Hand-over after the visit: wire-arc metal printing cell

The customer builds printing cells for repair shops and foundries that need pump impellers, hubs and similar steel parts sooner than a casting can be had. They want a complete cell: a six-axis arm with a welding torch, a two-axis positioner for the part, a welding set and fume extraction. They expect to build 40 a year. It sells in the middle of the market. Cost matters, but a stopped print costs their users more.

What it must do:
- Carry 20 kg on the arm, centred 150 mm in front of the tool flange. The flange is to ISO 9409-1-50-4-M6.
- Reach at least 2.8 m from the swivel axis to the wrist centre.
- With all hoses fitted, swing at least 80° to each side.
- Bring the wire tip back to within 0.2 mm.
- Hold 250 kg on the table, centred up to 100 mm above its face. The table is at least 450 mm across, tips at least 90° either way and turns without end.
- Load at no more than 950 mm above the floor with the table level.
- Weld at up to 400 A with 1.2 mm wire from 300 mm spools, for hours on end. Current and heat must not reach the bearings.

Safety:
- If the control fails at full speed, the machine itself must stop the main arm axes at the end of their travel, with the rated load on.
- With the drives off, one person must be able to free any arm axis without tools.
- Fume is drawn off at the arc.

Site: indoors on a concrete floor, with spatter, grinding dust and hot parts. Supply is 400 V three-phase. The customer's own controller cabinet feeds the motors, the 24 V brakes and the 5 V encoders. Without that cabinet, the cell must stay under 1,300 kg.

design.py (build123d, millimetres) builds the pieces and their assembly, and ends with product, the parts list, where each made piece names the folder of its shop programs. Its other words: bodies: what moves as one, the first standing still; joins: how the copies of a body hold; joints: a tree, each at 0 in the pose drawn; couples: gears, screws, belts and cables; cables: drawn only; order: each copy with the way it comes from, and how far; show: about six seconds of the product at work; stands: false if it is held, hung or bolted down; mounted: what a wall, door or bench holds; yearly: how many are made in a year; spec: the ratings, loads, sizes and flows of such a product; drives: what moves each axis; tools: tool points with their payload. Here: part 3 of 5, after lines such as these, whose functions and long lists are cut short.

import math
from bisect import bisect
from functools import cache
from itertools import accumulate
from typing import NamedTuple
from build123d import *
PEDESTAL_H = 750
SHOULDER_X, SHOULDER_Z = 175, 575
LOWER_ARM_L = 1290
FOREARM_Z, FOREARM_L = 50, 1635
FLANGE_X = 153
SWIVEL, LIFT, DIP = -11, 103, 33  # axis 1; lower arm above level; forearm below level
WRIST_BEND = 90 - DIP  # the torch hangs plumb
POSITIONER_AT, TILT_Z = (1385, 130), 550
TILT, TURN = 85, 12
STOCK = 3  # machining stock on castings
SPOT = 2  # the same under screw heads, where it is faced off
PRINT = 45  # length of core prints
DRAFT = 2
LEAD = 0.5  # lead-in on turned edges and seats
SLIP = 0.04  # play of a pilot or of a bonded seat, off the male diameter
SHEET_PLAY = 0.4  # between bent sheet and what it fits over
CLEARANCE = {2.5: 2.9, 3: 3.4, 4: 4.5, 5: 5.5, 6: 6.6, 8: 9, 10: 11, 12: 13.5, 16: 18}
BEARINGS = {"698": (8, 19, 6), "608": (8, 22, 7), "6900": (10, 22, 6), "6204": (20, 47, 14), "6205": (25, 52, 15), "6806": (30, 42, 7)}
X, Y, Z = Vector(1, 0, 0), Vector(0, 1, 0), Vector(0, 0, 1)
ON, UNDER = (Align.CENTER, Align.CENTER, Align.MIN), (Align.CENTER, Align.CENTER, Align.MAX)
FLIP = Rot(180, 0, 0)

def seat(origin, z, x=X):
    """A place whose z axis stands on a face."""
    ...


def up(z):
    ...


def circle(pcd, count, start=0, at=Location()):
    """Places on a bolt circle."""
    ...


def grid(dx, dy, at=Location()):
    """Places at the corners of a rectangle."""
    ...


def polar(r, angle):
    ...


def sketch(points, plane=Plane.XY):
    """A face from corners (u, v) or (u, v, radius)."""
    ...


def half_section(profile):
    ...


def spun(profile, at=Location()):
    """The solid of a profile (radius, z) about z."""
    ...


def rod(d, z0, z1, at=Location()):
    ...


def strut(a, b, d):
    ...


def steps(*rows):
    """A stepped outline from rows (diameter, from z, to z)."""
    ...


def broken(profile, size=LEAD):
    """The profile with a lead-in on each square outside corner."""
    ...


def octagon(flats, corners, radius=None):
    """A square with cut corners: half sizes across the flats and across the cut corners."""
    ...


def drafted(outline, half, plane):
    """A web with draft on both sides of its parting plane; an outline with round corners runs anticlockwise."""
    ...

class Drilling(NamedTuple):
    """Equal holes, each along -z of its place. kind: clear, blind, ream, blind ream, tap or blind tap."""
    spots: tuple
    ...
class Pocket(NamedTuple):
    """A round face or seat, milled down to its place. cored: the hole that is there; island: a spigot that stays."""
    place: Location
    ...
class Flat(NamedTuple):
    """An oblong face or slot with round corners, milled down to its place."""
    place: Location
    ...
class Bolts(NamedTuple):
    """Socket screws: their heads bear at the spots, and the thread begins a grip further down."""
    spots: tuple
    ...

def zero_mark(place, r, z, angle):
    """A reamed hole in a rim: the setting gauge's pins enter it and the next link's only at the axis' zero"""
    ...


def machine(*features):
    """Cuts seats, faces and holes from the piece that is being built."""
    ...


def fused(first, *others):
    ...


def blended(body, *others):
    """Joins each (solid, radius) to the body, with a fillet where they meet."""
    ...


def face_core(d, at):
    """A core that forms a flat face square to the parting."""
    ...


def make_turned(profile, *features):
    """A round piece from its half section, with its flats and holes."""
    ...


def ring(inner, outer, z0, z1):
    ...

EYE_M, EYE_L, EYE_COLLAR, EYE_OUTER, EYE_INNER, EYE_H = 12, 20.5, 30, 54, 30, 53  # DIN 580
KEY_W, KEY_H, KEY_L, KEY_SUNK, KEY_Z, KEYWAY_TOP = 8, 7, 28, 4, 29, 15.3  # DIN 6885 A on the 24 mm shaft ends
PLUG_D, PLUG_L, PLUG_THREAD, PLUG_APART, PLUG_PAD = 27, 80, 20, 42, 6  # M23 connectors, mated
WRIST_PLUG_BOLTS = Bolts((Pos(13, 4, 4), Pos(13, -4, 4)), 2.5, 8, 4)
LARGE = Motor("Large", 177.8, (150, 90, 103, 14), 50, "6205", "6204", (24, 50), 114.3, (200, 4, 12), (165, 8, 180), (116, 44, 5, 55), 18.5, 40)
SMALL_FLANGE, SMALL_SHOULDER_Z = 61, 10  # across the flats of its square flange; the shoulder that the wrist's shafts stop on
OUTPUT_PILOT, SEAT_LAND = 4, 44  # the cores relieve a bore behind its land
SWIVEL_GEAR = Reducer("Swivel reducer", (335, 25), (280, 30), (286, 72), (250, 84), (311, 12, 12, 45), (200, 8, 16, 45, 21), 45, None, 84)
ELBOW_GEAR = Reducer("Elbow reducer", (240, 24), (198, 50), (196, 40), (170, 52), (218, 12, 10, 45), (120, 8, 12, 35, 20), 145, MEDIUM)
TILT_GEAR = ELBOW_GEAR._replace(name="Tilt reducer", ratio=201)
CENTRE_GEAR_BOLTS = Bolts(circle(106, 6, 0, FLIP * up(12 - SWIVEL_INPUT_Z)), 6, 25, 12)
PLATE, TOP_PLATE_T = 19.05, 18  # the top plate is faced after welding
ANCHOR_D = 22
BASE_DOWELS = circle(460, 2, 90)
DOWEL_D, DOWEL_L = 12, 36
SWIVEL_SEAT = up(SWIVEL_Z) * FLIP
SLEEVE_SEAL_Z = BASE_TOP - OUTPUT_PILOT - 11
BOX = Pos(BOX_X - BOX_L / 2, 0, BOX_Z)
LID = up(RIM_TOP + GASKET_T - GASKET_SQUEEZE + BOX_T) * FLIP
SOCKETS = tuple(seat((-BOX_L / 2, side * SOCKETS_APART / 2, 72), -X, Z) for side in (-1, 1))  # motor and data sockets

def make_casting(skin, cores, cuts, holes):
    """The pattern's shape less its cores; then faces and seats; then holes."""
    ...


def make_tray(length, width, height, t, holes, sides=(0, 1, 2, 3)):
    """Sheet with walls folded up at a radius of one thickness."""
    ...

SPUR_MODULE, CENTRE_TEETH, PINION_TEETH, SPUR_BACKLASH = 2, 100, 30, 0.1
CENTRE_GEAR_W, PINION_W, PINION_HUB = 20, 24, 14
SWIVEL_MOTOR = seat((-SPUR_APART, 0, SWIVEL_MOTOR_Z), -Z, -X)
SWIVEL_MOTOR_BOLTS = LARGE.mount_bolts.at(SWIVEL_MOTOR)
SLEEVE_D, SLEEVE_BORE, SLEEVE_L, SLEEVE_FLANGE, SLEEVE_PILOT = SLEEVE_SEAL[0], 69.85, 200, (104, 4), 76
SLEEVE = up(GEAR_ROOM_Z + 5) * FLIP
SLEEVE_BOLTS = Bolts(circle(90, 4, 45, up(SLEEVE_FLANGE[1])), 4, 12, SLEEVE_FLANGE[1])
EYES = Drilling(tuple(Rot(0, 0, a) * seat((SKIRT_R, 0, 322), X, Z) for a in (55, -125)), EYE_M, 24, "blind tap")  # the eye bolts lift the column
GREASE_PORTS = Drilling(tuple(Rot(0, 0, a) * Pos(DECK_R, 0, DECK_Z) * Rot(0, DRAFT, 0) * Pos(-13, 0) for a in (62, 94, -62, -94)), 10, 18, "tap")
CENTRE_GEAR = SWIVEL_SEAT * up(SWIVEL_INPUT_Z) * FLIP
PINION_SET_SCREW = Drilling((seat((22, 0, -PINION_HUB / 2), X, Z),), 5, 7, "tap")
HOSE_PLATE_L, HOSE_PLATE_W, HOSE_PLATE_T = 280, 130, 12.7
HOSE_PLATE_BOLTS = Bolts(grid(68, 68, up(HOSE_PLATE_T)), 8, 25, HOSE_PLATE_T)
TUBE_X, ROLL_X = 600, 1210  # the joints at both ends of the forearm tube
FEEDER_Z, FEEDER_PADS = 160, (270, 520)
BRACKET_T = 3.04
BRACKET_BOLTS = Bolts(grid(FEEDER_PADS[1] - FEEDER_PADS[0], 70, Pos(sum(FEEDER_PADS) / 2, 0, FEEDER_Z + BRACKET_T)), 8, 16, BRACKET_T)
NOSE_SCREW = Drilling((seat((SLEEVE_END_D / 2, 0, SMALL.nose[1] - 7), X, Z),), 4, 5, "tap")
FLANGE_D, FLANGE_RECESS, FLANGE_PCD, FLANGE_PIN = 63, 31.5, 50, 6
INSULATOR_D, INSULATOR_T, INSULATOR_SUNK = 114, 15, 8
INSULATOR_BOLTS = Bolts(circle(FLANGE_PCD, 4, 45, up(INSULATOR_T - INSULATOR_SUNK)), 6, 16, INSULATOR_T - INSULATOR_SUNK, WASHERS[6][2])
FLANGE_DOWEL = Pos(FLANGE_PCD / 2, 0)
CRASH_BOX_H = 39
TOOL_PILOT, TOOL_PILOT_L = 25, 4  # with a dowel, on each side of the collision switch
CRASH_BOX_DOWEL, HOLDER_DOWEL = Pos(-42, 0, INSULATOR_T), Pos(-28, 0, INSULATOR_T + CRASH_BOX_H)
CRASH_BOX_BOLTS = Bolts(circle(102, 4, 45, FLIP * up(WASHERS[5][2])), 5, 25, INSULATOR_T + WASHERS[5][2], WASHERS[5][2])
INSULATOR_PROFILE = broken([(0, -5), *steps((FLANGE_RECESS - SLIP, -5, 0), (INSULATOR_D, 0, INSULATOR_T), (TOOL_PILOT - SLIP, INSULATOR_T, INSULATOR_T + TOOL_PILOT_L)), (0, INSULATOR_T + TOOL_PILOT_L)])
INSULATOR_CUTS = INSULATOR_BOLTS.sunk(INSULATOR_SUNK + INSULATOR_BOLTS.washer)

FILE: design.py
INSULATOR_HOLES = [INSULATOR_BOLTS.clear(), CRASH_BOX_BOLTS.clear(), Drilling((FLANGE_DOWEL * up(INSULATOR_T), CRASH_BOX_DOWEL), FLANGE_PIN, INSULATOR_T, "ream")]
HOLDER_Z, HOLDER_T = INSULATOR_T + CRASH_BOX_H, 15.88
HOLDER_BOLTS = Bolts(circle(56, 4, 45, up(HOLDER_Z + HOLDER_T)), 6, 25, HOLDER_T)
TORCH_X, TORCH_COLLAR, TORCH_TIP = 112, 48, 490
HOLDER_EAR, HOLDER_SLIT = (TORCH_X + 50, 14), 3.5
HOLDER_OUTLINE = [(-42, -42, 40), (60, -42, 10), (100, -70, 12), (130, -70, 12), (TORCH_X + 32, -HOLDER_EAR[1], 5), (HOLDER_EAR[0], -HOLDER_EAR[1], 3), (*HOLDER_EAR, 3),
                  (TORCH_X + 32, HOLDER_EAR[1], 5), (TORCH_X + 22, 36, 16), (-42, 42, 38)]
CLAMP_BOLT = Bolts((seat((HOLDER_EAR[0] - 9, HOLDER_EAR[1], HOLDER_Z + HOLDER_T / 2), Y),), 6, 25, HOLDER_EAR[1] + HOLDER_SLIT / 2)
SIDE_ARM_FOOT = Pos(116, -56, HOLDER_Z + HOLDER_T)
STUD_M, STUD_L = 8, 13
HOLDER_BORE = Pocket(Pos(TORCH_X, 0, HOLDER_Z - 0.3), TORCH_COLLAR, HOLDER_T + 0.3, TORCH_COLLAR - 4, LEAD)
HOLDER_HOLES = [HOLDER_BOLTS.clear(), Drilling((SIDE_ARM_FOOT,), STUD_M, HOLDER_T, "tap"), CLAMP_BOLT.clear(0, HOLDER_EAR[1] - HOLDER_SLIT / 2), CLAMP_BOLT.tapped(HOLDER_EAR[1] - HOLDER_SLIT / 2),
                Drilling((up(HOLDER_Z + HOLDER_T),), TOOL_PILOT, HOLDER_T, "ream"), Drilling((HOLDER_DOWEL * up(HOLDER_T),), FLANGE_PIN, HOLDER_T, "ream")]
DRIVE_Z, NECK_Z, NOZZLE_Z = (HOLDER_Z + HOLDER_T, 208), 266, 388  # the drive's shoulder stops on the holder
NECK_D, NOZZLE_D, NOZZLE_BORE = 24, 27, 16
NECK_THREAD, NOZZLE_THREAD = Drilling((up(NECK_Z),), NECK_D, 28, "tap"), Drilling((up(NOZZLE_Z) * FLIP,), 20, 25, "tap")
CAMERA_WAY = Vector(0.68, -0.58, -0.41).normalized()  # from the wire's tip to the camera
CAMERA = seat(Vector(TORCH_X, 0, TORCH_TIP) + CAMERA_WAY * 290, CAMERA_WAY, CAMERA_WAY.cross(Z).cross(-CAMERA_WAY))
CAMERA_TUBE, CAMERA_WALL, CAMERA_TUBE_L = 50.8, 3.175, 280
CAMERA_PLAY, CAMERA_BODY_Z = 0.3, 136
CAMERA_STUD = seat((CAMERA_TUBE / 2, 0, 150), X, Z)
CAMERA_BOLTS = Bolts(tuple(seat((CAMERA_TUBE / 2, 0, z), X, Z) for z in (200, 255)), 4, 10, CAMERA_WALL)
CAMERA_THREAD = Drilling((CAMERA_STUD * up(-CAMERA_WALL),), STUD_M, STUD_L - 1, "blind tap")  # the stud clamps the wall against the camera
CAMERA_TUBE_HOLES = [Drilling((CAMERA_STUD,), CLEARANCE[STUD_M], CAMERA_WALL), CAMERA_BOLTS.clear(0, CAMERA_WALL)]
SIDE_ARM_KNEE, SIDE_ARM_KNOB = Vector(268, -100, 190), Vector(308, -108, 122)


def make_insulator():
    return make_turned(INSULATOR_PROFILE, *INSULATOR_CUTS, *INSULATOR_HOLES)


def make_crash_box():
    top, end = INSULATOR_T, HOLDER_Z
    profile = [(0, top), (57, top), (57, top + 14, 3), (52, top + 16), (58, top + 19, 2), (52, top + 22), (54, top + 24), (54, top + 32, 2), (40, top + 34), (40, end),
               *steps((TOOL_PILOT - SLIP, end, end + TOOL_PILOT_L - LEAD)), (TOOL_PILOT / 2 - LEAD, end + TOOL_PILOT_L), (0, end + TOOL_PILOT_L)]
    return make_turned(profile, Pocket(up(top + TOOL_PILOT_L + 1) * FLIP, TOOL_PILOT, TOOL_PILOT_L + 1, 0, LEAD), CRASH_BOX_BOLTS.tapped(), HOLDER_BOLTS.tapped(),
                       Drilling((CRASH_BOX_DOWEL * FLIP, HOLDER_DOWEL), FLANGE_PIN, 9, "blind ream"))


def holder_blank():
    """The slit collar as it is cut from plate."""
    slit = sketch([(x, side * HOLDER_SLIT / 2) for x, side in ((TORCH_X, -1), (2 * TORCH_X, -1), (2 * TORCH_X, 1), (TORCH_X, 1))])
    return sketch(HOLDER_OUTLINE).cut(slit, Pos(TORCH_X, 0) * Face(Wire.make_circle(HOLDER_BORE.cored / 2))).face()


def make_torch_holder():
    with BuildPart() as holder:
        extrude(up(HOLDER_Z) * holder_blank(), HOLDER_T, dir=Z)
        machine(HOLDER_BORE, *HOLDER_HOLES)
    return holder.part


def make_torch_drive():
    top, end = DRIVE_Z
    with BuildPart() as drive:
        extrude(sketch([(-30, top), (36, top), (44, top + 32, 10), (40, end - 14, 10), (26, end), (-26, end), (-42, end - 20, 8), (-44, top + 40, 10)], Plane.XZ), 33, both=True)
        fillet(drive.edges().group_by(Axis.Y)[0] + drive.edges().group_by(Axis.Y)[-1], 4)
        revolve(half_section([(0, 20), (21, 20), (TORCH_COLLAR / 2, 34), (TORCH_COLLAR / 2, end + 8), (26, end + 12), (26, end + 40), (19, NECK_Z), (NECK_D / 2, NECK_Z), (NECK_D / 2, end + 30), (0, end + 30)]), Axis.Z)
        with Locations(seat((-40, 0, end - 38), -X, Z)):
            Cylinder(19, 20, align=ON)
        with Locations(*[seat((41, y, top + 48), X, Z) for y in (-14, 14)]):  # keys for wire and gas
            Cylinder(8, 6, align=ON)
        with BuildSketch(Plane.XZ.offset(-33)):  # seam of the rollers' cover
            with Locations((0, top + 74)):
                RectangleRounded(64, 96, 10)
                RectangleRounded(60, 92, 8, mode=Mode.SUBTRACT)
        extrude(amount=1.5, mode=Mode.SUBTRACT)
    return drive.part


def make_torch_neck():
    start = NECK_Z - NECK_THREAD.depth
    return make_turned([(1, start), *steps((NECK_D, start, NECK_Z), (32, NECK_Z, NECK_Z + 18)), (NECK_D / 2, NECK_Z + 30), *steps((NECK_D, NECK_Z + 40, NOZZLE_Z), (20, NOZZLE_Z, NOZZLE_Z + 25), (13, NOZZLE_Z + 25, NOZZLE_Z + 68), (6, NOZZLE_Z + 68, NOZZLE_Z + 58)), (1, NOZZLE_Z + 58)])


def make_contact_tip():
    return make_turned([(0.7, NOZZLE_Z + 58), *steps((6, NOZZLE_Z + 58, NOZZLE_Z + 68), (8, NOZZLE_Z + 68, TORCH_TIP - 8)), (2.5, TORCH_TIP - 2), (0.7, TORCH_TIP - 2)])


def make_gas_nozzle():
    return make_turned([(10, NOZZLE_Z), (NOZZLE_D / 2, NOZZLE_Z), (NOZZLE_D / 2, TORCH_TIP - 26), (NOZZLE_BORE / 2 + 2, TORCH_TIP), (NOZZLE_BORE / 2, TORCH_TIP), (10, TORCH_TIP - 26)])


def make_side_arm():
    """Two rods between ball heads; the one knob locks all three joints."""
    head = CAMERA * CAMERA_STUD
    foot_ball, head_ball = (SIDE_ARM_FOOT * up(24)).position, (head * up(24)).position
    knob = Plane(SIDE_ARM_KNOB, z_dir=SIDE_ARM_KNOB - SIDE_ARM_KNEE).location
    with BuildPart() as arm:
        for place in (SIDE_ARM_FOOT, head):
            add(spun([(0, -STUD_L), *steps((STUD_M, -STUD_L, 0), (20, 0, 6)), (6, 10), (11.5, 18, 4), (11.5, 32, 6), (0, 36)], place))
        add([strut(foot_ball, SIDE_ARM_KNEE, 13), strut(SIDE_ARM_KNEE + (0, 0, 10), head_ball, 17)])
        reach = (SIDE_ARM_KNOB - SIDE_ARM_KNEE).length
        add(spun([(0, -reach - 26), (19, -reach - 26, 4), (19, 22 - reach, 4), (8, 26 - reach), (8, -18), (34, -12, 6), (34, 10, 8), (0, 14)], knob))
    return arm.part


def make_camera_tube():
    with BuildPart() as tube:
        with BuildSketch():
            Rectangle(CAMERA_TUBE, CAMERA_TUBE)
            Rectangle(CAMERA_TUBE - 2 * CAMERA_WALL, CAMERA_TUBE - 2 * CAMERA_WALL, mode=Mode.SUBTRACT)
        extrude(amount=CAMERA_TUBE_L)
        machine(*CAMERA_TUBE_HOLES)
    return tube.part


def make_camera():
    size = CAMERA_TUBE - 2 * (CAMERA_WALL + CAMERA_PLAY)
    with BuildPart() as camera:
        with BuildSketch(Plane.XY.offset(CAMERA_BODY_Z)):
            with Locations((CAMERA_PLAY, 0)):
                RectangleRounded(size, size, 3)
        extrude(amount=CAMERA_TUBE_L - CAMERA_BODY_Z)
        add([rod(22, 70, CAMERA_BODY_Z), rod(36, 30, 70), rod(24, CAMERA_TUBE_L, CAMERA_TUBE_L + 34), rod(16, CAMERA_TUBE_L + 34, CAMERA_TUBE_L + 56)])
        machine(CAMERA_BOLTS.tapped(), CAMERA_THREAD)
    return camera.part


# ---------------------------------------------------------------- wire feeder and hose holders
FEEDER_X, FEEDER_H, FEEDER_W, FEEDER_FEET = (330, 770), 190, 160, 12
FEEDER_FLOOR = FEEDER_Z + BRACKET_T
FEEDER_INLET = seat((580, 0, FEEDER_FLOOR + FEEDER_H), Z)
FEEDER_OUTLET = seat((FEEDER_X[1], 0, FEEDER_FLOOR + FEEDER_H - 50), X, Z)
BRACKET_SIZE = (475, FEEDER_W + 2 * (BRACKET_T + SHEET_PLAY), 42, BRACKET_T)

BRACKET = Pos(465, 0, FEEDER_Z)
FEEDER_BOLTS = Bolts(tuple(seat((x, side * BRACKET_SIZE[1] / 2, FEEDER_Z + 30), side * Y) for side in (1, -1) for x in (380, 660)), 6, 16, BRACKET_T + SHEET_PLAY)
BRACKET_HOLES = [b.at(BRACKET.inverse()).clear(0, BRACKET_T) for b in (BRACKET_BOLTS, FEEDER_BOLTS)]
HOSE_D = 42
HOSE_CLAMP_STUD, HOSE_CLAMP_H = 12, 38
CABLE_CLAMP_D, CABLE_CLAMP_H = 17, 26
HARNESS_D, HARNESS_CLAMP_H = 27, 40
PLATE_CLAMP = Drilling((FLIP,), 10, HOSE_PLATE_T, "tap")  # holds the harness inside the lower arm
HOSE_CLAMPS = tuple(Pos(x, 36, HOSE_PLATE_T) for x in (-110, 110))
BUFFER_BOLTS = Bolts(tuple(Pos(x, -50, HOSE_PLATE_T + 6) for x in (-70, 70)), 6, 14, 6)
HOSE_PLATE_TAPS = [Drilling(HOSE_CLAMPS, 10, HOSE_PLATE_T, "tap"), BUFFER_BOLTS.tapped(HOSE_PLATE_T), PLATE_CLAMP]
POST_D, POST_L = 22, 122
POST_PROFILE = broken(ring(0, POST_D, 0, POST_L), 1)
POST_HOLES = [Drilling((up(POST_L),), 10, 15, "blind tap"), Drilling((FLIP,), 10, 20, "blind tap"),
              Drilling((seat((POST_D / 2, 0, POST_L - 30), X, Z),), 6, POST_D)]  # the cross hole takes a tommy bar
BUFFER_OUTLINE = [(222, 168, 8), (205, 188, 8), (90, 122, 60), (20, 124, 120), (-190, 186, 8), (-202, 150, 8), (-40, 84, 120), (95, 62, 70)]


def make_feeder_bracket():
    return make_tray(*BRACKET_SIZE, BRACKET_HOLES, sides=(1, 3))


def make_wire_feeder():
    (x0, x1), floor, top = FEEDER_X, FEEDER_FLOOR + FEEDER_FEET, FEEDER_FLOOR + FEEDER_H
    with BuildPart() as feeder:
        extrude(sketch([(x0, floor), (x1 - 70, floor, 10), (x1, floor + 95, 20), (x1, top - 15, 10), (x1 - 30, top, 20), (x0 + 60, top, 40), (x0, top - 60, 30)], Plane.XZ), FEEDER_W / 2, both=True)
        with Locations(*[(x, 0, FEEDER_FLOOR) for x in (380, 660)]):
            Box(40, FEEDER_W - 30, FEEDER_FEET, align=ON)
        add([rod(56, 0, 30, FEEDER_OUTLET), rod(56, 0, 30, FEEDER_INLET)])
        machine(FEEDER_BOLTS.tapped())
    return feeder.part


def make_feeder_door():
    with BuildPart() as door:
        with BuildSketch(Plane.XZ.offset(FEEDER_W / 2)):
            with Locations((FEEDER_X[0] + 255, FEEDER_FLOOR + 112)):
                RectangleRounded(290, 110, 30)
        extrude(amount=12)
        fillet(door.edges().group_by(Axis.Y)[0], 8)
    return door.part


def make_hose_plate(tapped=True):
    with BuildPart() as plate:
        with BuildSketch():
            RectangleRounded(HOSE_PLATE_L, HOSE_PLATE_W, 15)
        extrude(amount=HOSE_PLATE_T)
        machine(HOSE_PLATE_BOLTS.clear(), *HOSE_PLATE_TAPS * tapped)
    return plate.part


def make_hose_post():
    return make_turned(POST_PROFILE, *POST_HOLES)


def make_clamp(d, height):
    foot = height - d / 2 - 2
    with BuildPart() as clamp:
        revolve(half_section([(0, -HOSE_CLAMP_STUD), *steps((10, -HOSE_CLAMP_STUD, 0), (22, 0, foot)), (0, foot)]), Axis.Z)
        add(spun(broken(ring(d + 1, d + 14, -14, 14), 2), seat((0, 0, height), X, Y)))
    return clamp.part


def make_wire_buffer():
    with BuildPart() as buffer:
        extrude(sketch(BUFFER_OUTLINE, Plane.XZ.offset(-4)), 42)
        fillet(buffer.edges().group_by(Axis.Y)[0] + buffer.edges().group_by(Axis.Y)[-1], 6)
        with Locations((0, -16, HOSE_PLATE_T)):
            Box(44, 22, 76, align=ON)
        with Locations(*[(x, -32, HOSE_PLATE_T) for x in (-70, 70)]):
            Box(22, 54, 6, align=ON)
        with Locations((0, -14, HOSE_PLATE_T)):
            Box(162, 18, 6, align=ON)
        machine(BUFFER_BOLTS.clear())
    return buffer.part


# ---------------------------------------------------------------- positioner: the axes cross at the origin of the cradle
TILT_X, TURN_Z = -350, 180
STAND_R, STAND_T = 138, 92
TILT_SEAT = seat((TILT_X, 0, 0), X, -Z)
TURN_SEAT = seat((0, 0, TURN_Z), Z, -Y)
STAND_FLOOR = PLATE - TILT_Z
FOOT_OUTLINE = [(-750, -150, 30), (250, -150, 30), (250, 300, 30), (-750, 300, 30)]
FOOT_ANCHORS = Drilling(tuple(Pos(x, y, STAND_FLOOR) for x in (-700, -490, 200) for y in (-105, 255)), ANCHOR_D, PLATE)
FOOT_CLAMPS = Drilling(tuple(Pos(x, y, STAND_FLOOR) for x, y in ((-225, 170), (-330, 272))), 10, PLATE, "tap")
STAND_BOLTS = Bolts(tuple(s for y in (70, 220) for s in grid(56, y, Pos(TILT_X - STAND_T / 2, 0, STAND_FLOOR - 8) * FLIP)), 10, 25, 8)
TILT_GUARD_L, TURN_GUARD_L = 285, 440
GUARD_SIZE, GUARD_FLANGE, GUARD_WALL = 168, 8, 5
GUARD = up(-STAND_T)
GUARD_BOLTS = Bolts(grid(190, 130, FLIP * up(GUARD_FLANGE)), 6, 20, GUARD_FLANGE)
GUARD_CUTS = [Flat(Location(), 250, 210, STOCK)]
STAND_BOSS = Pos(TILT_X - STAND_T / 2, 0, STAND_R + 16)  # takes a lifting eye
STAND_WEB = 18
STAND_TOOLING = Drilling(grid(260, 140, seat((TILT_X - (STAND_T - STAND_WEB) / 2, 0, -320), X, Z)), CLEARANCE[6], STAND_WEB)  # for the fixture's screws
STAND_CUTS = [*[p.at(TILT_SEAT) for p in TILT_GEAR.housing_seat(192, 2 * STAND_R + 10)], Flat(Pos(TILT_X - STAND_T / 2, 0, STAND_FLOOR) * FLIP, STAND_T + 24, 320, 6)]
STAND_HOLES = [TILT_GEAR.case_bolts.at(TILT_SEAT).tapped(), GUARD_BOLTS.at(TILT_SEAT * GUARD).tapped(), STAND_BOLTS.tapped(), zero_mark(TILT_SEAT, STAND_R - 1.3, -12, 270),
               Drilling((STAND_BOSS,), EYE_M, 24, "blind tap")]
STAND_PARTING = Plane((TILT_X - STAND_T / 2, 0, 0), x_dir=Y, z_dir=X)


@cache
def stand_skin():
    drum = spun([(0, STOCK), (STAND_R - 2, STOCK), (STAND_R, -STAND_T / 2), (STAND_R - 2, -STAND_T, 5), (0, -STAND_T)], TILT_SEAT)
    column = drafted([(-122, -30), (122, -30), (126, -380), (138, STAND_FLOOR - 5), (-138, STAND_FLOOR - 5), (-126, -380)], STAND_T / 2 - 4, STAND_PARTING)
    pocket = [(-96, -160, 20), (96, -160, 20), (100, STAND_FLOOR + 38, 20), (-100, STAND_FLOOR + 38, 20)]
    for side in (1, -1):
        face = sketch(pocket, STAND_PARTING.offset(side * STAND_T / 2))
        column = column.cut(Solid.extrude_taper(-face if side > 0 else face, X * side * (STAND_WEB - STAND_T) / 2, 2 * DRAFT))
    return fused(drum, column, spun([(0, -24), (28, -24), (22, -0.6, 3), (0, 0.2)], STAND_BOSS))


def drum_core(seat_place, faces=0):
    """The core through a positioner drum; faces: the diameter to which it forms both ends."""
    front, back = (faces or 192) / 2, (faces or 204) / 2
    bore = [(96, STOCK), (96, -34), (102, -44), (102, -STAND_T)]
    return spun([(0, PRINT), (front, PRINT), *[(front, STOCK)] * bool(faces), *bore, *[(back, -STAND_T)] * bool(faces), (back, -STAND_T - PRINT), (0, -STAND_T - PRINT)], seat_place)


def stand_cores():
    return [drum_core(TILT_SEAT)]


def make_stand():
    return make_casting(stand_skin(), stand_cores(), STAND_CUTS, [*STAND_HOLES, STAND_TOOLING])


FOOT_CUTS = STAND_BOLTS.sunk(PLATE - STAND_BOLTS.grip)
TERMINAL_BOX, TERMINAL_SIZE = Pos(-600, 170, STAND_FLOOR), (120, 90, 70)
TERMINAL_SOCKETS = tuple(seat((-TERMINAL_SIZE[0] / 2, side * PLUG_APART / 2, TERMINAL_SIZE[2] / 2), -X, Z) for side in (1, -1))  # motors, data
TERMINAL_BOLTS = Bolts(tuple(Pos(0, side * (TERMINAL_SIZE[1] / 2 + 10), 5) for side in (1, -1)), 6, 16, 5)
FOOT_HOLES = [FOOT_ANCHORS, FOOT_CLAMPS, STAND_BOLTS.clear(), TERMINAL_BOLTS.at(TERMINAL_BOX).tapped(PLATE)]


def make_terminal_box():
    length, width, height = TERMINAL_SIZE
    with BuildPart() as box:
        Box(length, width, height, align=ON)
        fillet(box.edges().filter_by(Axis.Z), 8)
        Box(24, width + 40, TERMINAL_BOLTS.grip, align=ON)
        add([rod(PLUG_D, 0, PLUG_L, socket) for socket in TERMINAL_SOCKETS])
        machine(TERMINAL_BOLTS.clear())
    return box.part


def make_foot_plate():
    with BuildPart() as plate:
        extrude(sketch(FOOT_OUTLINE, Plane.XY.offset(-TILT_Z)), PLATE)
        machine(*FOOT_HOLES, *FOOT_CUTS)
    return plate.part


def guard_cup(length, less, top):
    rows = ((top, GUARD_SIZE), (-120, GUARD_SIZE - 6), (less - length, GUARD_SIZE - 40))
    return Solid.make_loft([sketch(octagon(size / 2 - less, size / 2 - less + 14, 12 - less), Plane.XY.offset(z)).outer_wire() for z, size in rows], ruled=True)


def motor_guard_skin(length):
    outline = sketch([(x * 118, y * 98, 40) for x, y in ((1, 1), (-1, 1), (-1, -1), (1, -1))], Plane.XY.offset(STOCK))
    return blended(Solid.extrude_taper(-outline, -Z * (STOCK + GUARD_FLANGE), DRAFT), (guard_cup(length, 0, 0), 3))


def motor_guard_cores(length):
    """The room for the motor, and a window for its plugs."""
    mouth = sketch(octagon(GUARD_SIZE / 2 - GUARD_WALL, GUARD_SIZE / 2 - GUARD_WALL + 14, 12 - GUARD_WALL), Plane.XY.offset(STOCK))
    half = PLUG_APART / 2 + PLUG_D
    window = Solid.extrude_taper(-sketch([(60, -half), (100, -half, 4), (100, half, 4), (60, half)], Plane.XY.offset(STOCK)), -Z * 163, DRAFT / 2)
    return [fused(guard_cup(length, GUARD_WALL, STOCK), Solid.extrude_taper(mouth, Z * PRINT, DRAFT), window)]


def make_motor_guard(length):
    return make_casting(motor_guard_skin(length), motor_guard_cores(length), GUARD_CUTS, [GUARD_BOLTS.clear()])


CRADLE_HUB_R, CRADLE_DRUM_R = 115, 135
BRUSH = seat((CRADLE_DRUM_R, 0, TURN_Z - 36), X, Z)
BRUSH_BOLTS = Bolts(tuple(BRUSH * Pos(x, 0, 8) for x in (-30, 0)), 8, 25, 8)
CRADLE_CLAMP = Drilling((Rot(0, 0, -50) * seat((CRADLE_DRUM_R, 0, TURN_Z - 62), X, Y),), 10, 15, "blind tap")
BRIDGE_Z = 94
BRIDGE_CLAMP = Drilling((Pos(-160, 0, BRIDGE_Z) * FLIP,), 10, 15, "blind tap")  # the cables leave the cradle close to its axis
CRADLE_EAR = seat((TILT_X + 64, 205, 0), Y)  # takes a lifting eye
CRADLE_CUTS = [*[p.at(TILT_SEAT) for p in TILT_GEAR.link_seat(2 * CRADLE_HUB_R + 10)], *[p.at(TURN_SEAT) for p in ELBOW_GEAR.housing_seat(192, 2 * CRADLE_DRUM_R + 10)]]
CRADLE_SPOTS = TILT_GEAR.output_bolts.at(TILT_SEAT).sunk(SPOT)
CRADLE_HOLES = [TILT_GEAR.output_bolts.at(TILT_SEAT).clear(), ELBOW_GEAR.case_bolts.at(TURN_SEAT).tapped(), GUARD_BOLTS.at(TURN_SEAT * GUARD).tapped(), BRUSH_BOLTS.tapped(), CRADLE_CLAMP,
                BRIDGE_CLAMP, Drilling((CRADLE_EAR,), EYE_M, 24, "blind tap"), zero_mark(TILT_SEAT, CRADLE_HUB_R, TILT_GEAR.output[1] + 2, 270), zero_mark(TURN_SEAT, CRADLE_DRUM_R, -12, 180)]
CRADLE_FACE = ELBOW_GEAR.output[1] - OUTPUT_PILOT - STOCK


@cache
def cradle_skin():
    hub = spun([(0, CRADLE_FACE), (CRADLE_HUB_R, CRADLE_FACE), (CRADLE_HUB_R, CRADLE_FACE + 36, 10), (0, CRADLE_FACE + 48)], TILT_SEAT)
    drum = spun(ring(0, 2 * CRADLE_DRUM_R, -STAND_T, STOCK), TURN_SEAT)
    x = TILT_X + CRADLE_FACE
    bridge = drafted([(x + 8, 60), (x + 50, 60), (x + 70, BRIDGE_Z), (-70, BRIDGE_Z), (-70, 172), (-150, 172), (x + 8, 118)], 82, Plane.XZ)
    ear = Solid.make_loft([sketch([(x * t, y * w, 8) for x, y in ((1, 1), (-1, 1), (-1, -1), (1, -1))], Plane(CRADLE_EAR * up(z))).outer_wire() for t, w, z in ((15, 88, -135), (12, 42, 0))], ruled=True)
    return blended(drum, (bridge, 5), (hub, 0), (ear.fillet(4, ear.edges().group_by(Axis.Y)[-1]), 0))


def cradle_cores():
    floor = ELBOW_GEAR.output[1] + ELBOW_GEAR.output_screws[4] + SPOT
    return [drum_core(TURN_SEAT, 2 * CRADLE_DRUM_R + 8), face_core(2 * CRADLE_HUB_R + 12, TILT_SEAT * up(CRADLE_FACE) * FLIP), spun([(0, floor), (76, floor, 4), (78, floor + 70), (0, floor + 70)], TILT_SEAT)]


def make_cradle():
    return make_casting(cradle_skin(), cradle_cores(), CRADLE_CUTS + CRADLE_SPOTS, CRADLE_HOLES)


# A steel hub is screwed to the reducer, metal on metal. A laminate ring and a bush on each of the table's screws keep the welding current and the heat out of it: ring, bushes and
# dowels are glass cloth grades for 155 C and more. The screws are drawn to 11 kN on spring washers, which is 15 MPa on the bushes and 5 on the ring; two dowels bear the torque.
# The build plate stands clear of the table on stainless spacers
HUB_D, HUB_BOSS, HUB_RIM, HUB_WEB, RING_T = 258, 184, (43, 58), 10, 10
TABLE_HUB_BOLTS = ELBOW_GEAR.output_bolts.at(up(HUB_WEB - ELBOW_GEAR.output_screws[4]))._replace(length=25, grip=HUB_WEB)
TABLE_D, TABLE_T, TABLE_STOCK, TABLE_Z = 530, 35, 38.1, HUB_RIM[1] + RING_T
TABLE_TOP = TABLE_Z + TABLE_T
SLOT_PITCH, SLOT_W, SLOT_DEEP = 55, 12.7, 6  # the grid of clamping slots, which leaves the middle free for the screws; they are plain grooves
BUSH_D, BUSH_L, BUSH_FLANGE = 16, 18, (41, 2.5)
THICK_WASHER, CONE_WASHER = (13, 35, 5), (13, 29, 3, 3.7)  # DIN 6340; DIN 6796: bore, outside, thickness, fitted height; free, it is 3.95 high
TABLE_PCD, TABLE_WEB = 222, 11.5
BUSH_SEATS = circle(TABLE_PCD, 12, 15, up(TABLE_Z + TABLE_WEB))
TABLE_STACK = list(accumulate((BUSH_FLANGE[1], THICK_WASHER[2], CONE_WASHER[3])))
TABLE_BOLTS = Bolts(tuple(s * up(TABLE_STACK[-1]) for s in BUSH_SEATS), 12, 45, TABLE_STACK[-1] + TABLE_WEB + RING_T)
TABLE_DOWELS, TABLE_DOWEL = circle(TABLE_PCD, 2, 0), (16, 32)
DOWEL_PRESS, DOWEL_SLIP = 15.93, 16.03  # their reamed holes in hub and table
BUILD_PLATE_D, SPACER_D, SPACER_H = 420, 30, 15
BUILD_PLATE_BOLTS = Bolts(circle(385, 4, 45, up(TABLE_TOP + SPACER_H + PLATE)), 12, 55, SPACER_H + PLATE)
SPACER_PROFILE = broken(ring(CLEARANCE[12], SPACER_D, 0, SPACER_H))
POCKET_COVER_D, POCKET_COVER_T = 300, 5  # of the ring's laminate; it keeps metal dust out of the screws' pockets
POCKET_COVER_BOLTS = Bolts(circle(284, 6, 0, up(TABLE_TOP + POCKET_COVER_T)), 4, 10, POCKET_COVER_T)
POCKET_COVER_PROFILE = ring(0, POCKET_COVER_D, TABLE_TOP, TABLE_TOP + POCKET_COVER_T)
HUB_PROFILE = broken([(0, ELBOW_GEAR.output[1]), *steps((ELBOW_GEAR.output[0], ELBOW_GEAR.output[1], HUB_RIM[0]), (HUB_D, *HUB_RIM), (HUB_BOSS - 0.4, HUB_RIM[1], ELBOW_GEAR.output[1] + HUB_WEB)),
                      (0, ELBOW_GEAR.output[1] + HUB_WEB)])
HUB_HOLES = [TABLE_HUB_BOLTS.clear(), TABLE_BOLTS.tapped(HUB_RIM[1] - HUB_RIM[0]), Drilling(TABLE_DOWELS, DOWEL_PRESS, HUB_RIM[1] - HUB_RIM[0], "ream").at(up(HUB_RIM[1]))]
RING_PROFILE = ring(HUB_BOSS, HUB_D, HUB_RIM[1], TABLE_Z)
RING_HOLES = [Drilling(BUSH_SEATS, BUSH_D, RING_T).at(up(-TABLE_WEB)), Drilling(TABLE_DOWELS, TABLE_DOWEL[0] + 0.5, RING_T).at(up(TABLE_Z))]
TABLE_SKIM = (TABLE_STOCK - TABLE_T) / 2
TABLE_FACES = [Pocket(place, TABLE_D + 4, TABLE_SKIM, HUB_D + 4) for place in (up(TABLE_Z) * FLIP, up(TABLE_TOP))]
TABLE_MIDDLES = [face._replace(d=HUB_D + 8, cored=0) for face in TABLE_FACES]
TABLE_CUTS = [Pocket(up(TABLE_Z + 10) * FLIP, 150, 10), *[Pocket(s, BUSH_FLANGE[0] + 1, TABLE_T - TABLE_WEB) for s in BUSH_SEATS]]
half_chord = lambda off: math.sqrt(TABLE_D ** 2 / 4 - (abs(off) - SLOT_W / 2) ** 2) + SLOT_W / 2 + 1
table_slot = lambda start, off: Flat(Pos((start + half_chord(off)) / 2, off, TABLE_TOP - SLOT_DEEP), half_chord(off) - start, SLOT_W, SLOT_DEEP, SLOT_W / 2)
TABLE_SLOTS = [*[table_slot(3 * SLOT_PITCH - SLOT_W / 2 + 1, k * SLOT_PITCH) for k in range(-2, 3)], *[table_slot(-half_chord(k * SLOT_PITCH), k * SLOT_PITCH) for k in (3, 4)]]  # those of one quarter
TABLE_HOLES = [Drilling(BUSH_SEATS, BUSH_D, TABLE_WEB), BUILD_PLATE_BOLTS.tapped(TABLE_T), POCKET_COVER_BOLTS.tapped(), Drilling(TABLE_DOWELS, DOWEL_SLIP, 10, "blind ream").at(up(TABLE_Z) * FLIP),
               zero_mark(Location(), TABLE_D / 2, TABLE_Z + 10, 180)]


def make_table():
    with BuildPart() as table:
        add(rod(TABLE_D, TABLE_Z, TABLE_TOP))
        machine(*TABLE_CUTS, *[slot.at(Rot(0, 0, 90 * k)) for k in range(4) for slot in TABLE_SLOTS], *TABLE_HOLES)
    return table.part


def make_insulating_bush():
    return make_turned(steps((BUSH_D - 0.2, -BUSH_L, 0), (BUSH_FLANGE[0], 0, BUSH_FLANGE[1]), (TABLE_BOLTS.m + 0.6, BUSH_FLANGE[1], -BUSH_L)))


def make_cone_washer(bore, d, t, high):
    return make_turned([(bore / 2, high - t), (d / 2, 0), (d / 2, t), (bore / 2, high)])


def make_return_brush():
    reach = TURN_Z + TABLE_Z - BRUSH.position.Z
    with BuildPart() as brush:
        with Locations((-4, 0, 0)):
            Box(76, 36, 8, align=ON)
        with Locations((32, 0, 0)):
            Box(36, 44, 44, align=ON)
        with Locations(((reach + 40) / 2, 0, 10)):
            Box(reach - 40, 32, 25, align=ON)
        machine(BRUSH_BOLTS.at(BRUSH.inverse()).clear())
    return brush.part


def make_impeller():
    """The work: a hub with four blades, as printed on its build plate; the beads are left out"""
    floor = TABLE_TOP + SPACER_H + PLATE
    with BuildPart() as work:
        add(rod(BUILD_PLATE_D, floor - PLATE, floor))
        machine(BUILD_PLATE_BOLTS.clear())
        add(spun([(62, floor), (92, floor), (82, floor + 30), (82, floor + 142), (62, floor + 142)]))
        for k in range(4):
            loft([Rot(0, 0, 90 * k + twist) * sketch([(72, -8), (tip, -6), (tip, 6), (72, 8)], Plane.XY.offset(floor + z)) for z, twist, tip in ((0, 0, 195), (42, -10, 215), (97, -24, 205))])
    return work.part


# ---------------------------------------------------------------- power source, spool and fume extractor
WELDER_AT = (-175, -715)
WELDER_L, WELDER_W = 440, 300
WELDER_Z = (190, 425, 815)  # trolley deck, top of the cooler, top of the power source
HOSE_SOCKET, EARTH_SOCKET, CONTROL_SOCKET = (seat((-WELDER_L / 2, y, WELDER_Z[1] + z), -X, Z) for y, z in ((95, 45), (-20, 40), (-90, 200)))
WELDER_PANELS = ((380, 330), (380, 195))  # of power source and cooler
FILLER = seat((WELDER_L / 2, 15, WELDER_Z[1] - 40), X, Z)
LOUVRE_PITCH, LOUVRE_SLANT = 22, -40
DOOR, DOOR_SIZE = seat((112, -70, 1105), -Y), (190, 160, 50)
SPOOL_AT, SPOOL_D, SPOOL_W, SPOOL_TILT = (-225, -15, 1170), 320, 130, 30
CABINET_AT, CABINET = (-30, 935), (980, 500, 110, 620)  # length, width, underside, top
DUCT_D = 165
DUCT = [(300, -20, 620), (315, -25, 970), (690, -200, 1960), (760, -205, 2150), (860, -260, 2230), (1000, -375, 2095), (1236, -585, 1440), (1282, -660, 1262), (1358, -772, 1036)]
CUFF, RIB_PITCH, BAND_W = 40, 36, 14
DUCT_ACROSS = Vector(*polar(1, 55))  # the axis of the friction joints
CONSOLE, CONSOLE_CUT = seat((CABINET[0] / 2 - 35, 0, CABINET[3] - 35), X + Z, Y), 70
HOOD_D = 425


def make_trolley():
    deck = WELDER_Z[0]
    with BuildPart() as trolley:
        with BuildSketch(Plane.XY.offset(deck)):
            RectangleRounded(WELDER_L + 140, WELDER_W + 90, 40)
        extrude(amount=-60)
        for spot in grid(WELDER_L + 20, WELDER_W + 10):
            add(spun([(0, -20), (70, -20, 10), (70, 20, 10), (0, 20)], spot * seat((0, 0, 70), Y)))
    return trolley.part


def make_welder_case(z0, z1, slope):
    """Power source, with its handle rails, and cooler, with its couplings: each has a moulded front with slanted louvres."""
    front, low, high = WELDER_L / 2, z0 + 25, z1 - slope - 80
    with BuildPart() as case:
        nose = [(front, z1 - slope, 20), (front - slope, z1, 20)] if slope else [(front, z1)]
        extrude(sketch([(-front, z0), (front, z0), *nose, (-front, z1, 30) if slope else (-front, z1)], Plane.XZ), WELDER_W / 2, both=True)
        fillet([e for side in (0, -1) for e in case.edges().group_by(Axis.Y)[side] if z0 + 1 < e.center().Z and (slope or e.center().Z < z1 - 1)], 14)
        with BuildSketch(Plane((front, 0, (low + high) / 2), x_dir=Y, z_dir=X)):
            with Locations(Rot(0, 0, LOUVRE_SLANT)), GridLocations(0, LOUVRE_PITCH, 1, 11):
                Rectangle(2 * WELDER_W, LOUVRE_PITCH / 2)
            Rectangle(WELDER_W - 80, high - low, mode=Mode.INTERSECT)
        extrude(amount=-8, mode=Mode.SUBTRACT)
        if slope:
            with Locations((front, 0, z1 - slope - 38)):
                Box(60, WELDER_W - 70, 44, mode=Mode.SUBTRACT)
            add([rod(d, 0, 30, socket) for d, socket in ((56, HOSE_SOCKET), (30, EARTH_SOCKET), (30, CONTROL_SOCKET))])
            rail = [(6 - front, z1 - 30), (6 - front, z1 + 45, 25), (front - slope - 20, z1 + 45, 30), (front - slope + 20, z1 - 30), (front - slope - 25, z1 - 30),
                    (front - slope - 45, z1 + 24, 10), (40 - front, z1 + 24, 10), (40 - front, z1 - 30)]
            for side in (1, -1):
                extrude(sketch(rail, Plane.XZ.offset(side * (WELDER_W / 2 - 18))), 12, both=True)
        else:
            with Locations(FILLER * Pos(0, 80)):
                Box(44, 84, 30, mode=Mode.SUBTRACT)
            add([rod(20, -15, 4, FILLER * Pos(0, y)) for y in (60, 100)])
            with Locations(FILLER * Pos(0, -75)):  # the level's window
                Box(30, 70, 6, mode=Mode.SUBTRACT)
    return case.part


def make_welder_panel(length, height):
    with BuildPart() as panel:
        with BuildSketch():
            RectangleRounded(length, height, 20)
        extrude(amount=3)
    return panel.part


def make_filler_cap():
    with BuildPart() as cap:
        Cylinder(27, 22, align=ON)
        with PolarLocations(30, 10):
            Cylinder(6, 22, align=ON, mode=Mode.SUBTRACT)
    return cap.part


def make_welder_display():
    """Screen, dial and two keys."""
    with BuildPart() as display:
        with BuildSketch():
            RectangleRounded(WELDER_W - 70, 125, 12)
        extrude(amount=8)
        with Locations((0, 20, 8)):
            Box(140, 68, 4, mode=Mode.SUBTRACT)
        add([rod(d, 8, top, Pos(x, -39)) for x, d, top in ((0, 34, 22), (-70, 16, 10), (70, 16, 10))])
    return display.part


def make_unwinder():
    top, tray = WELDER_Z[2], 965
    with BuildPart() as unit:
        add(spun([(0, top), (115, top), (110, top + 40), (60, top + 70), (60, tray), (0, tray)], Pos(-60, 0)))
        with BuildSketch(Plane.XY.offset(tray)):
            with Locations((-55, 0)):
                RectangleRounded(520, WELDER_W - 20, 40)
        extrude(amount=30)
        extrude(sketch([(-50, tray + 30), (215, tray + 30), (215, tray + 170, 20), (100, tray + 235, 20), (-50, tray + 235, 20)], Plane.XZ.offset(-120)), 190)
        add(rod(36, 0, 16, seat((215, 50, tray + 140), X, Z)))
    return unit.part


def make_unwinder_door():
    with BuildPart() as door:
        with BuildSketch(DOOR):
            RectangleRounded(*DOOR_SIZE)
        extrude(amount=24)
        fillet(door.edges().group_by(Axis.Y)[0], 10)
    return door.part


def make_unwinder_window():
    with BuildPart() as window:
        with BuildSketch(DOOR * up(24)):
            RectangleRounded(DOOR_SIZE[0] - 40, DOOR_SIZE[1] - 24, 36)
        extrude(amount=22)
        fillet(window.edges().group_by(Axis.Y)[0], 18)
    return window.part


def make_spool_housing():
    r, w = SPOOL_D / 2, SPOOL_W / 2
    with BuildPart() as housing:
        add(spun([(0, -w), (r, -w, 24), (r, -2), (r - 3, 0), (r, 2), (r, w, 24), (r - 40, w), (56, w + 6), (50, w + 12), (0, w + 12)], seat(SPOOL_AT, -Y) * Rot(-SPOOL_TILT, 0, 0)))
        with Locations((SPOOL_AT[0], SPOOL_AT[1] + 45, 995)):
            Box(120, 70, 110, align=ON)
    return housing.part


def make_extractor():
    """The cabinet, with the slope for its console, the seam of its top and the spigot that the arm swivels on."""
    length, width, under, top = CABINET
    with BuildPart() as cabinet:
        with BuildSketch(Plane.XY.offset(under)):
            RectangleRounded(length, width, 45)
        extrude(amount=top - under)
        with Locations(CONSOLE):
            Box(2 * width, 4 * CONSOLE_CUT, CONSOLE_CUT, align=ON, mode=Mode.SUBTRACT)
        with BuildSketch(Plane.XY.offset(top - 130)):
            RectangleRounded(length + 6, width + 6, 48)
            RectangleRounded(length - 6, width - 6, 42, mode=Mode.SUBTRACT)
        extrude(amount=4, mode=Mode.SUBTRACT)
        add(spun(ring(DUCT_D - 10, DUCT_D - 4.4, 0, 12), Pos(DUCT[0])))
        for spot in grid(length - 160, width - 120):
            add(spun([(0, -18), (60, -18, 8), (60, 18, 8), (0, 18)], spot * seat((0, 0, 60), Y)))
    return cabinet.part


def make_extractor_console():
    with BuildPart() as console:
        with BuildSketch():
            RectangleRounded(CABINET[1] - 80, 90, 12)
        extrude(amount=4)
        add([rod(d, 4, 22, Pos(x, 0)) for x, d in ((-150, 26), (-70, 26), (20, 26), (130, 50))])
    return console.part


def make_extractor_handle():
    length, width, _, top = CABINET
    y = width / 2 + 11
    with BuildPart() as handle:
        with BuildLine() as bow:
            FilletPolyline((length / 2 - 190, -y, top - 70), (length / 2 - 110, -y, top + 60), (length / 2 + 20, -y, top + 60), (length / 2 + 20, y, top + 60),
                           (length / 2 - 110, y, top + 60), (length / 2 - 190, y, top - 70), radius=40)
        with BuildSketch(Plane(bow.wire() @ 0, z_dir=bow.wire() % 0)):
            Circle(10)
        sweep(path=bow.wire())
        add([rod(32, 0, 24, seat((length / 2 - 190, side * width / 2, top - 70), side * Y)) for side in (1, -1)])
    return handle.part


def make_extractor_latch():
    with BuildPart() as latch:
        Box(90, 40, 6, align=ON)
        Box(70, 22, 18, align=ON)
    return latch.part


def make_extractor_lid():
    length, width, _, top = CABINET
    with BuildPart() as lid:
        with BuildSketch(Plane.XY.offset(top)):
            with Locations((-130, 0)):
                RectangleRounded(length - 420, width - 20, 45)
        extrude(amount=80)
        fillet(lid.edges().group_by(Axis.Z)[-1], 25)
        with BuildSketch(Plane.XY.offset(top + 80)):
            with Locations((-130, 0)):
                RectangleRounded(length - 500, width - 100, 20)
        extrude(amount=-25, mode=Mode.SUBTRACT)
    return lid.part


def along(k):
    """The place at the start of a length of the duct, and that length."""
    way = Vector(DUCT[k + 1]) - Vector(DUCT[k])
    return Plane(DUCT[k], z_dir=way).location, way.length


def make_duct(k):
    place, length = along(k)
    with BuildPart() as duct:
        add(spun(ring(DUCT_D - 4, DUCT_D, 0, length), place))
    return duct.part


def duct_path(*knots):
    ways = [(Vector(DUCT[k + 1]) - Vector(DUCT[k])).normalized() if k >= 0 else Z for k in (knots[0] - 1, knots[-1])]
    return Edge.make_spline([Vector(DUCT[k]) for k in knots], tangents=ways)


def duct_pivot(*knots):
    return Plane(duct_path(*knots) @ 0.5, z_dir=DUCT_ACROSS).location


def make_duct_joint(*knots):
    """Ribbed hose with banded cuffs for the straight lengths, and on each side two struts that meet in a friction disc."""
    path, pivot, r = duct_path(*knots), duct_pivot(*knots), DUCT_D / 2
    on = lambda t: Plane(path @ t, x_dir=DUCT_ACROSS.cross(path % t), z_dir=path % t)
    cuff = steps((DUCT_D + 26, 0, CUFF - BAND_W), (DUCT_D + 30, CUFF - BAND_W, CUFF), (DUCT_D, CUFF, 0))
    folds = 2 * round(path.length / RIB_PITCH)
    with BuildPart() as joint:
        add(Solid.make_loft([Wire.make_circle(r + (12 if k % 2 else 5), on(k / folds)) for k in range(folds + 1)], ruled=True))
        add(Solid.make_loft([Wire.make_circle(r - 2, on(k / folds)) for k in range(0, folds + 1, 2)], ruled=True), mode=Mode.SUBTRACT)
        add(spun(cuff, on(1).location))
        add(spun(cuff, on(0).location * FLIP) if knots[0] else spun(ring(DUCT_D, DUCT_D + 60, 0, 24), on(0).location))
        for side in (1, -1):
            disc = pivot * up(side * (r + 42))
            add([rod(70, -14, 14, disc), rod(24, 0, side * 28, disc)])
            for end, z in ((on(0), -12 if knots[0] else 14), (on(1), 12)):
                out = (DUCT_ACROSS - end.z_dir * DUCT_ACROSS.dot(end.z_dir)).normalized() * side
                foot = end.origin + end.z_dir * z
                add([strut(foot + out * (r + 6), foot + out * (r + 52), 22), strut(foot + out * (r + 40), disc.position, 18)])
    return joint.part


def make_hood():
    place, length = along(len(DUCT) - 2)
    r, mouth = DUCT_D / 2, HOOD_D / 2
    with BuildPart() as hood:
        add(spun([(r - 2, 0), (r, 0), (r, CUFF), (r + 6, CUFF), (r + 6, 70), (mouth - 25, length - 20), (mouth, length - 8), (mouth, length), (mouth - 4, length), (mouth - 27, length - 15), (r - 2, 72)], place))
    return hood.part


# ---------------------------------------------------------------- where the links stand
BASE = up(PEDESTAL_H)
TURRET = BASE * Rot(0, 0, SWIVEL)
LOWER_ARM = TURRET * Pos(SHOULDER_X, 0, SHOULDER_Z) * Rot(0, -LIFT, 0)
FOREARM = LOWER_ARM * Pos(LOWER_ARM_L, 0) * Rot(0, LIFT + DIP, 0)
ROLL = FOREARM * seat((ROLL_X, 0, FOREARM_Z), X, Y)
KNUCKLE = FOREARM * Pos(FOREARM_L, 0, FOREARM_Z)
SWING = KNUCKLE * Rot(0, WRIST_BEND, 0)
TOOL = SWING * seat((FLANGE_X, 0, 0), X, Z)
STAND = Pos(*POSITIONER_AT, TILT_Z)
CRADLE = STAND * Rot(TILT, 0, 0)
TABLE = CRADLE * TURN_SEAT * Rot(0, 0, TURN)
WELDER, EXTRACTOR = Pos(*WELDER_AT), Pos(*CABINET_AT)

# ---------------------------------------------------------------- copies, bodies, joins and the order of assembly
PLACES, BODIES, JOINS, ORDER, JOINTS, COUPLES, DRIVES, MOTORS = {}, {"frame": []}, [], [], [], [], [], {}


def point(place, *at):
    return [round(v, 4) for v in (place * Pos(*at or (0, 0, 0))).position]


def way(place, direction=Z):
    return [round(v, 7) for v in (place * Pos(direction)).position - place.position]


def put(piece, body, *places):
    """Notes copies of a piece on a body, and gives their names."""
    known = PLACES.setdefault(piece, [])
    names = [f"{piece}-{len(known) + k + 1}" for k in range(len(places))]
    known += places
    BODIES.setdefault(body, []).extend(names)
    return names


def join(kind, first, *others):
    """glue is retaining compound in a round seat; flats and keys carry the torque."""
    JOINS.extend([a, b, kind] for a in first for other in others for b in other)


def step(names, place=None, direction=Z, travel=100):
    return {"put": names, "from": way(place, direction), "travel": travel} if place else {"put": names}


def group(name, *its_steps):
    ORDER.append({"group": name, "steps": list(its_steps)})
    return ["@" + name]


def fasteners(bolts):
    washers = [(f"Washer M{bolts.m}", spot * up(-bolts.washer)) for spot in bolts.spots if bolts.washer]
    return washers + [(f"Screw M{bolts.m}x{bolts.length}", spot) for spot in bolts.spots]


def screw_in(bolts, body, place, travel=0):
    """Gives one step for each way that washers and screws come from. The screws are of class 12.9 and go in with threadlocker."""
    ways = {}
    for piece, spot in fasteners(bolts):
        ways.setdefault((piece, *(round(v, 5) + 0 for v in way(place * spot))), []).extend(put(piece, body, place * spot))
    return [{"put": names, "from": direction, "travel": travel or bolts.length + 2} for (_, *direction), names in ways.items()]


def screw_round(bolts, body, place):
    """Screws that are brought in from the side, toward the middle of their circle."""
    path = lambda spot: [way(place * spot, Z * (bolts.length + 2)), way(place, Vector(spot.position.X, spot.position.Y) * 3)]
    return [{"put": put(piece, body, place * spot), "path": path(spot)} for piece, spot in fasteners(bolts)]


def hinge(name, on, moves, place, span=None, **more):
    JOINTS.append({"name": name, "type": "hinge", "on": on, "moves": moves, "at": point(place), "axis": way(place), **({"range": span} if span else {}), **more})


def bearing(code, fixed, turning, place, housing, shaft, on_shaft="press"):
    """housing: the piece that its outer ring is bonded in; none, if the ring slides."""
    outer, inner = put(f"Bearing {code} outer ring", fixed, place), put(f"Bearing {code} inner ring", turning, place)
    join("glue", outer, housing)
    join(on_shaft, inner, shaft)
    return outer + inner


def build_motor(axis, m, body, place, spin=0, turns_on=None):
    """A servo motor with its brake and encoder; gives its group and its shaft. turns_on: the next link, if the rotor drives through a joint."""
    rotor_body, turned, name = f"{axis} rotor", place * Rot(0, 0, spin), f"{m.name} motor"
    housing, shield, stator = (put(f"{name} {piece}", body, place) for piece in ("housing", "shield", "stator"))
    shaft, rotor = (put(f"{name} {piece}", rotor_body, turned) for piece in ("shaft", "rotor"))
    plate = put(f"{name} plate", body, place) if m.framed else housing
    disc, wheel = put(f"{name} brake disc", rotor_body, turned), put(f"{name} encoder ring", rotor_body, turned)
    brake, reader = put(f"{name} brake", body, place), put(f"{name} encoder", body, place)
    front = bearing(m.front, body, rotor_body, place * up(m.room_z), [], shaft)
    spring = put(f"Wave washer {m.front}", body, place * up(m.spring_z[0]))
    seal = put(f"Shaft seal {BEARINGS[m.front][0]}", body, place * up(m.seal_z)) if m.seal else []
    rear = bearing(m.rear, body, rotor_body, place * up(m.shield_z + m.lip - BEARINGS[m.rear][2]), shield, shaft)
    join("press", seal, plate)
    join("glue", stator, housing)
    join("glue", shaft, rotor, disc, wheel)
    behind = lambda names: step(names, place, -Z, 300)
    wound = group(f"{axis} stator", step(housing), behind(stator))
    spun_up = group(f"{axis} shaft", step(shaft), step(front, place), behind(rotor))  # the front bearing is pressed on by its inner ring, and then slides into its bore
    ties, brake_screws = screw_in(m.tie_bolts, body, place), screw_in(m.brake_bolts, body, place)
    guide = [behind(put("Liner guide", body, place))] if m.bore else []
    nose = [*[step(seal, place)] * bool(seal), behind(spring), behind(spun_up)]
    rest = [behind(brake + disc), behind(reader + wheel), *guide, *brake_screws]
    if m.framed:
        cover = put(f"{name} cover", body, place)
        key = put("Key", rotor_body, turned * seat((m.nose[0] / 2 - KEY_SUNK, 0, KEY_Z), X, Z))
        sockets = put("Power socket", body, place * m.plug_spots[0]) + put("Encoder socket", body, place * m.plug_spots[1])
        join("press", key, shaft)
        order = [step(plate), *nose, behind(wound), behind(rear), behind(shield), *rest, behind(cover), *ties, step(sockets, place, X, 20), step(key, turned, X, 20)]
    else:
        socket = put("Wrist motor plug", body, place * m.lead_spot)
        order = [step(wound), *nose, behind(rear), behind(shield), *ties, *rest, step(socket, place, X, 20), *screw_in(WRIST_PLUG_BOLTS, body, place * m.lead_spot)]
    hinge(rotor_body, turns_on or body, rotor_body, place)
    MOTORS[axis] = (body, place, m, stator + rotor)
    return group(f"{axis} motor", *order), shaft


def plug_in(axis, enclosed=False):
    """The steps that put a motor's two plugs on, once it is in its link. To an enclosed motor they come from the rear, beside its cover."""
    body, place, m, _ = MOTORS[axis]
    moves = lambda spot: [X * 12, *[Y * (m.size / 2 - spot.position.Y), -X * (spot.position.X + 60), -Z * 100] * enclosed]
    return [{"put": put(piece, body, place * spot), "path": [way(place, move) for move in moves(spot)]} for piece, spot in zip(("Encoder plug", "Power plug"), m.plug_spots[::-1])]


def screw_case(stop, body, place):
    """The steps that screw a reducer into its link, with the stop ring under its screws."""
    faces = [place * face for face in stop.pads]
    plate, pads, dampers = put(f"{stop.name} stop", body, place), put(f"{stop.name} stop pad", body, *faces), put(f"{stop.name} damper", body, *faces)
    join("weld", plate, pads)
    unit = group(f"{stop.name.lower()} stop", step(plate), step(pads, place), *[step([name], face, Z, 20) for name, face in zip(dampers, faces)])
    return [step(unit, place, Z, 80), *screw_in(stop.bolts, body, place)]


def lugs(bolts, body, place, travel=20):
    """The steps that screw earth lugs to bare metal."""
    return [*[step(put("Earth lug", body, place * s), place * s, Z, travel) for s in bolts.tapped().spots], *screw_in(bolts, body, place)]

def on_nose(axis, shaft, place):
    """The steps that fix a shaft on a wrist motor."""
    shim, screw = put("Shim 8x14", f"{axis} rotor", place * up(SMALL_SHOULDER_Z)), put("Set screw M4x5", f"{axis} rotor", place * NOSE_SCREW.spots[0] * up(-SLIP / 2))
    return [step(shim, place, Z, 20), step(shaft, place, Z, 20), step(screw, place, X, 8)]


def build_reducer(g, joint, body, link, input_body, place, link_place, spin=0):
    """The case on one body, the output on the next; gives the three copies."""
    case, output, shaft = put(f"{g.name} case", body, place), put(f"{g.name} output", link, link_place), put(f"{g.name} input", input_body, place * Rot(0, 0, spin))
    COUPLES.append({"follows": input_body, "drive": joint, "ratio": -g.ratio, "between": shaft + output, "unit": True})
    return case + output + shaft


def build_drive(axis, g, body, link, place, link_place):
    """A motor on its reducer, as one cartridge."""
    motor, _ = build_motor(axis, g.motor, body, place * g.motor_place)
    parts = build_reducer(g, axis, body, link, f"{axis} rotor", place, link_place)
    return group(f"{axis} drive", step(parts), step(motor, place, -Z, 80), *screw_in(g.motor_bolts, body, place))


def axis(name, on, moves, place, span, ratio, limit, speed, **more):
    """A driven joint. Its rating is what the motor gives through the gearing, or the reducer's limit if that is less."""
    hinge(name, on, moves, place, span)
    _, _, m, by = MOTORS[name]
    rated = round(min(m.torque * ratio * (0.85 if m.framed else 0.7), limit))
    DRIVES.append({"joint": name, "by": by, "rated": rated, "peak": 2 * rated, "speed": speed, "brake": True, **more})


# pedestal: fillet welds at both plates, butt welds at the two seams
floor_plate, top_plate = put("Floor plate", "frame", Location()), put("Top plate", "frame", BASE)
halves = put("Column half", "frame", up(PLATE), up(PLATE) * Rot(0, 0, 180))
dowels = put("Dowel 12x36", "frame", *[BASE * s * up(-DOWEL_L / 2) for s in BASE_DOWELS])
join("weld", halves, floor_plate, top_plate)
join("weld", halves[:1], halves[1:])
join("press", dowels, top_plate)

# axis 1; its flanges, like those of the other reducers and of the covers, are closed with liquid sealant
base, turret = put("Base", "frame", BASE), put("Turret", "turret", TURRET)
sleeve, sleeve_grommet = put("Cable sleeve", "turret", TURRET * SLEEVE), put("Sleeve grommet", "turret", TURRET * SLEEVE * up(SLEEVE_L))
eye_bolts = [step(put("Eye bolt", "turret", TURRET * s), TURRET * s, Z, 25) for s in EYES.spots]
half_tooth = Rot(0, 0, 180 / CENTRE_TEETH)
swivel_parts = build_reducer(SWIVEL_GEAR, "A1", "turret", "frame", "A1 input", TURRET * SWIVEL_SEAT, BASE * SWIVEL_SEAT, -180 / CENTRE_TEETH)
centre_gear = put("Centre gear", "A1 input", TURRET * half_tooth * CENTRE_GEAR)
swivel_reducer = group("A1 reducer", step(swivel_parts), step(centre_gear, BASE), *screw_in(CENTRE_GEAR_BOLTS, "A1 input", TURRET * half_tooth * SWIVEL_SEAT))
swivel_motor, _ = build_motor("A1", LARGE, "turret", TURRET * SWIVEL_MOTOR)
pinion_place = TURRET * SWIVEL_MOTOR * up(LARGE.nose[1] - PINION_W)
pinion, set_screw = put("Swivel pinion", "A1 rotor", pinion_place), put("Set screw M5x6", "A1 rotor", pinion_place * PINION_SET_SCREW.spots[0] * up(-1))
swivel_drive = group("A1 drive", step(swivel_motor), step(pinion, pinion_place), step(set_screw, pinion_place, X, 10))
sleeve_seal = put("Sleeve seal", "frame", BASE * up(SLEEVE_SEAL_Z))
grease_plug = put("Relief valve", "turret", TURRET * GREASE_PORTS.spots[0]) + put("Grease plug", "turret", *[TURRET * s for s in GREASE_PORTS.spots[1:]])
join("press", sleeve_grommet, sleeve)
join("press", sleeve_seal, base)
sealed_base = group("base", step(base), step(sleeve_seal, BASE))
hinge("A1 input", "turret", "A1 input", TURRET)
COUPLES.append({"follows": "A1 rotor", "drive": "A1 input", "ratio": CENTRE_TEETH / PINION_TEETH, "between": pinion + centre_gear})
column = group("column", step(turret), *eye_bolts, step(sleeve, BASE, -Z, 250), *screw_in(SLEEVE_BOLTS, "turret", TURRET * SLEEVE),
               step(swivel_reducer, BASE, -Z, 250), *screw_in(SWIVEL_GEAR.case_bolts, "turret", TURRET * SWIVEL_SEAT),
               step(sealed_base, BASE, -Z), *screw_in(SWIVEL_GEAR.output_bolts, "frame", BASE * SWIVEL_SEAT, 250), step(sleeve_grommet, BASE, -Z, 200),
               step(grease_plug, BASE, Z, 400), step(swivel_drive, BASE, Z, 450), *screw_in(SWIVEL_MOTOR_BOLTS, "turret", TURRET))

# connector box with the brake release and encoder backup board; the release buttons lie flush in its lid
box_place = BASE * BOX
box, lid, sockets = put("Connector box", "frame", box_place), put("Box lid", "frame", box_place * LID), put("Base socket", "frame", *[box_place * s for s in SOCKETS])
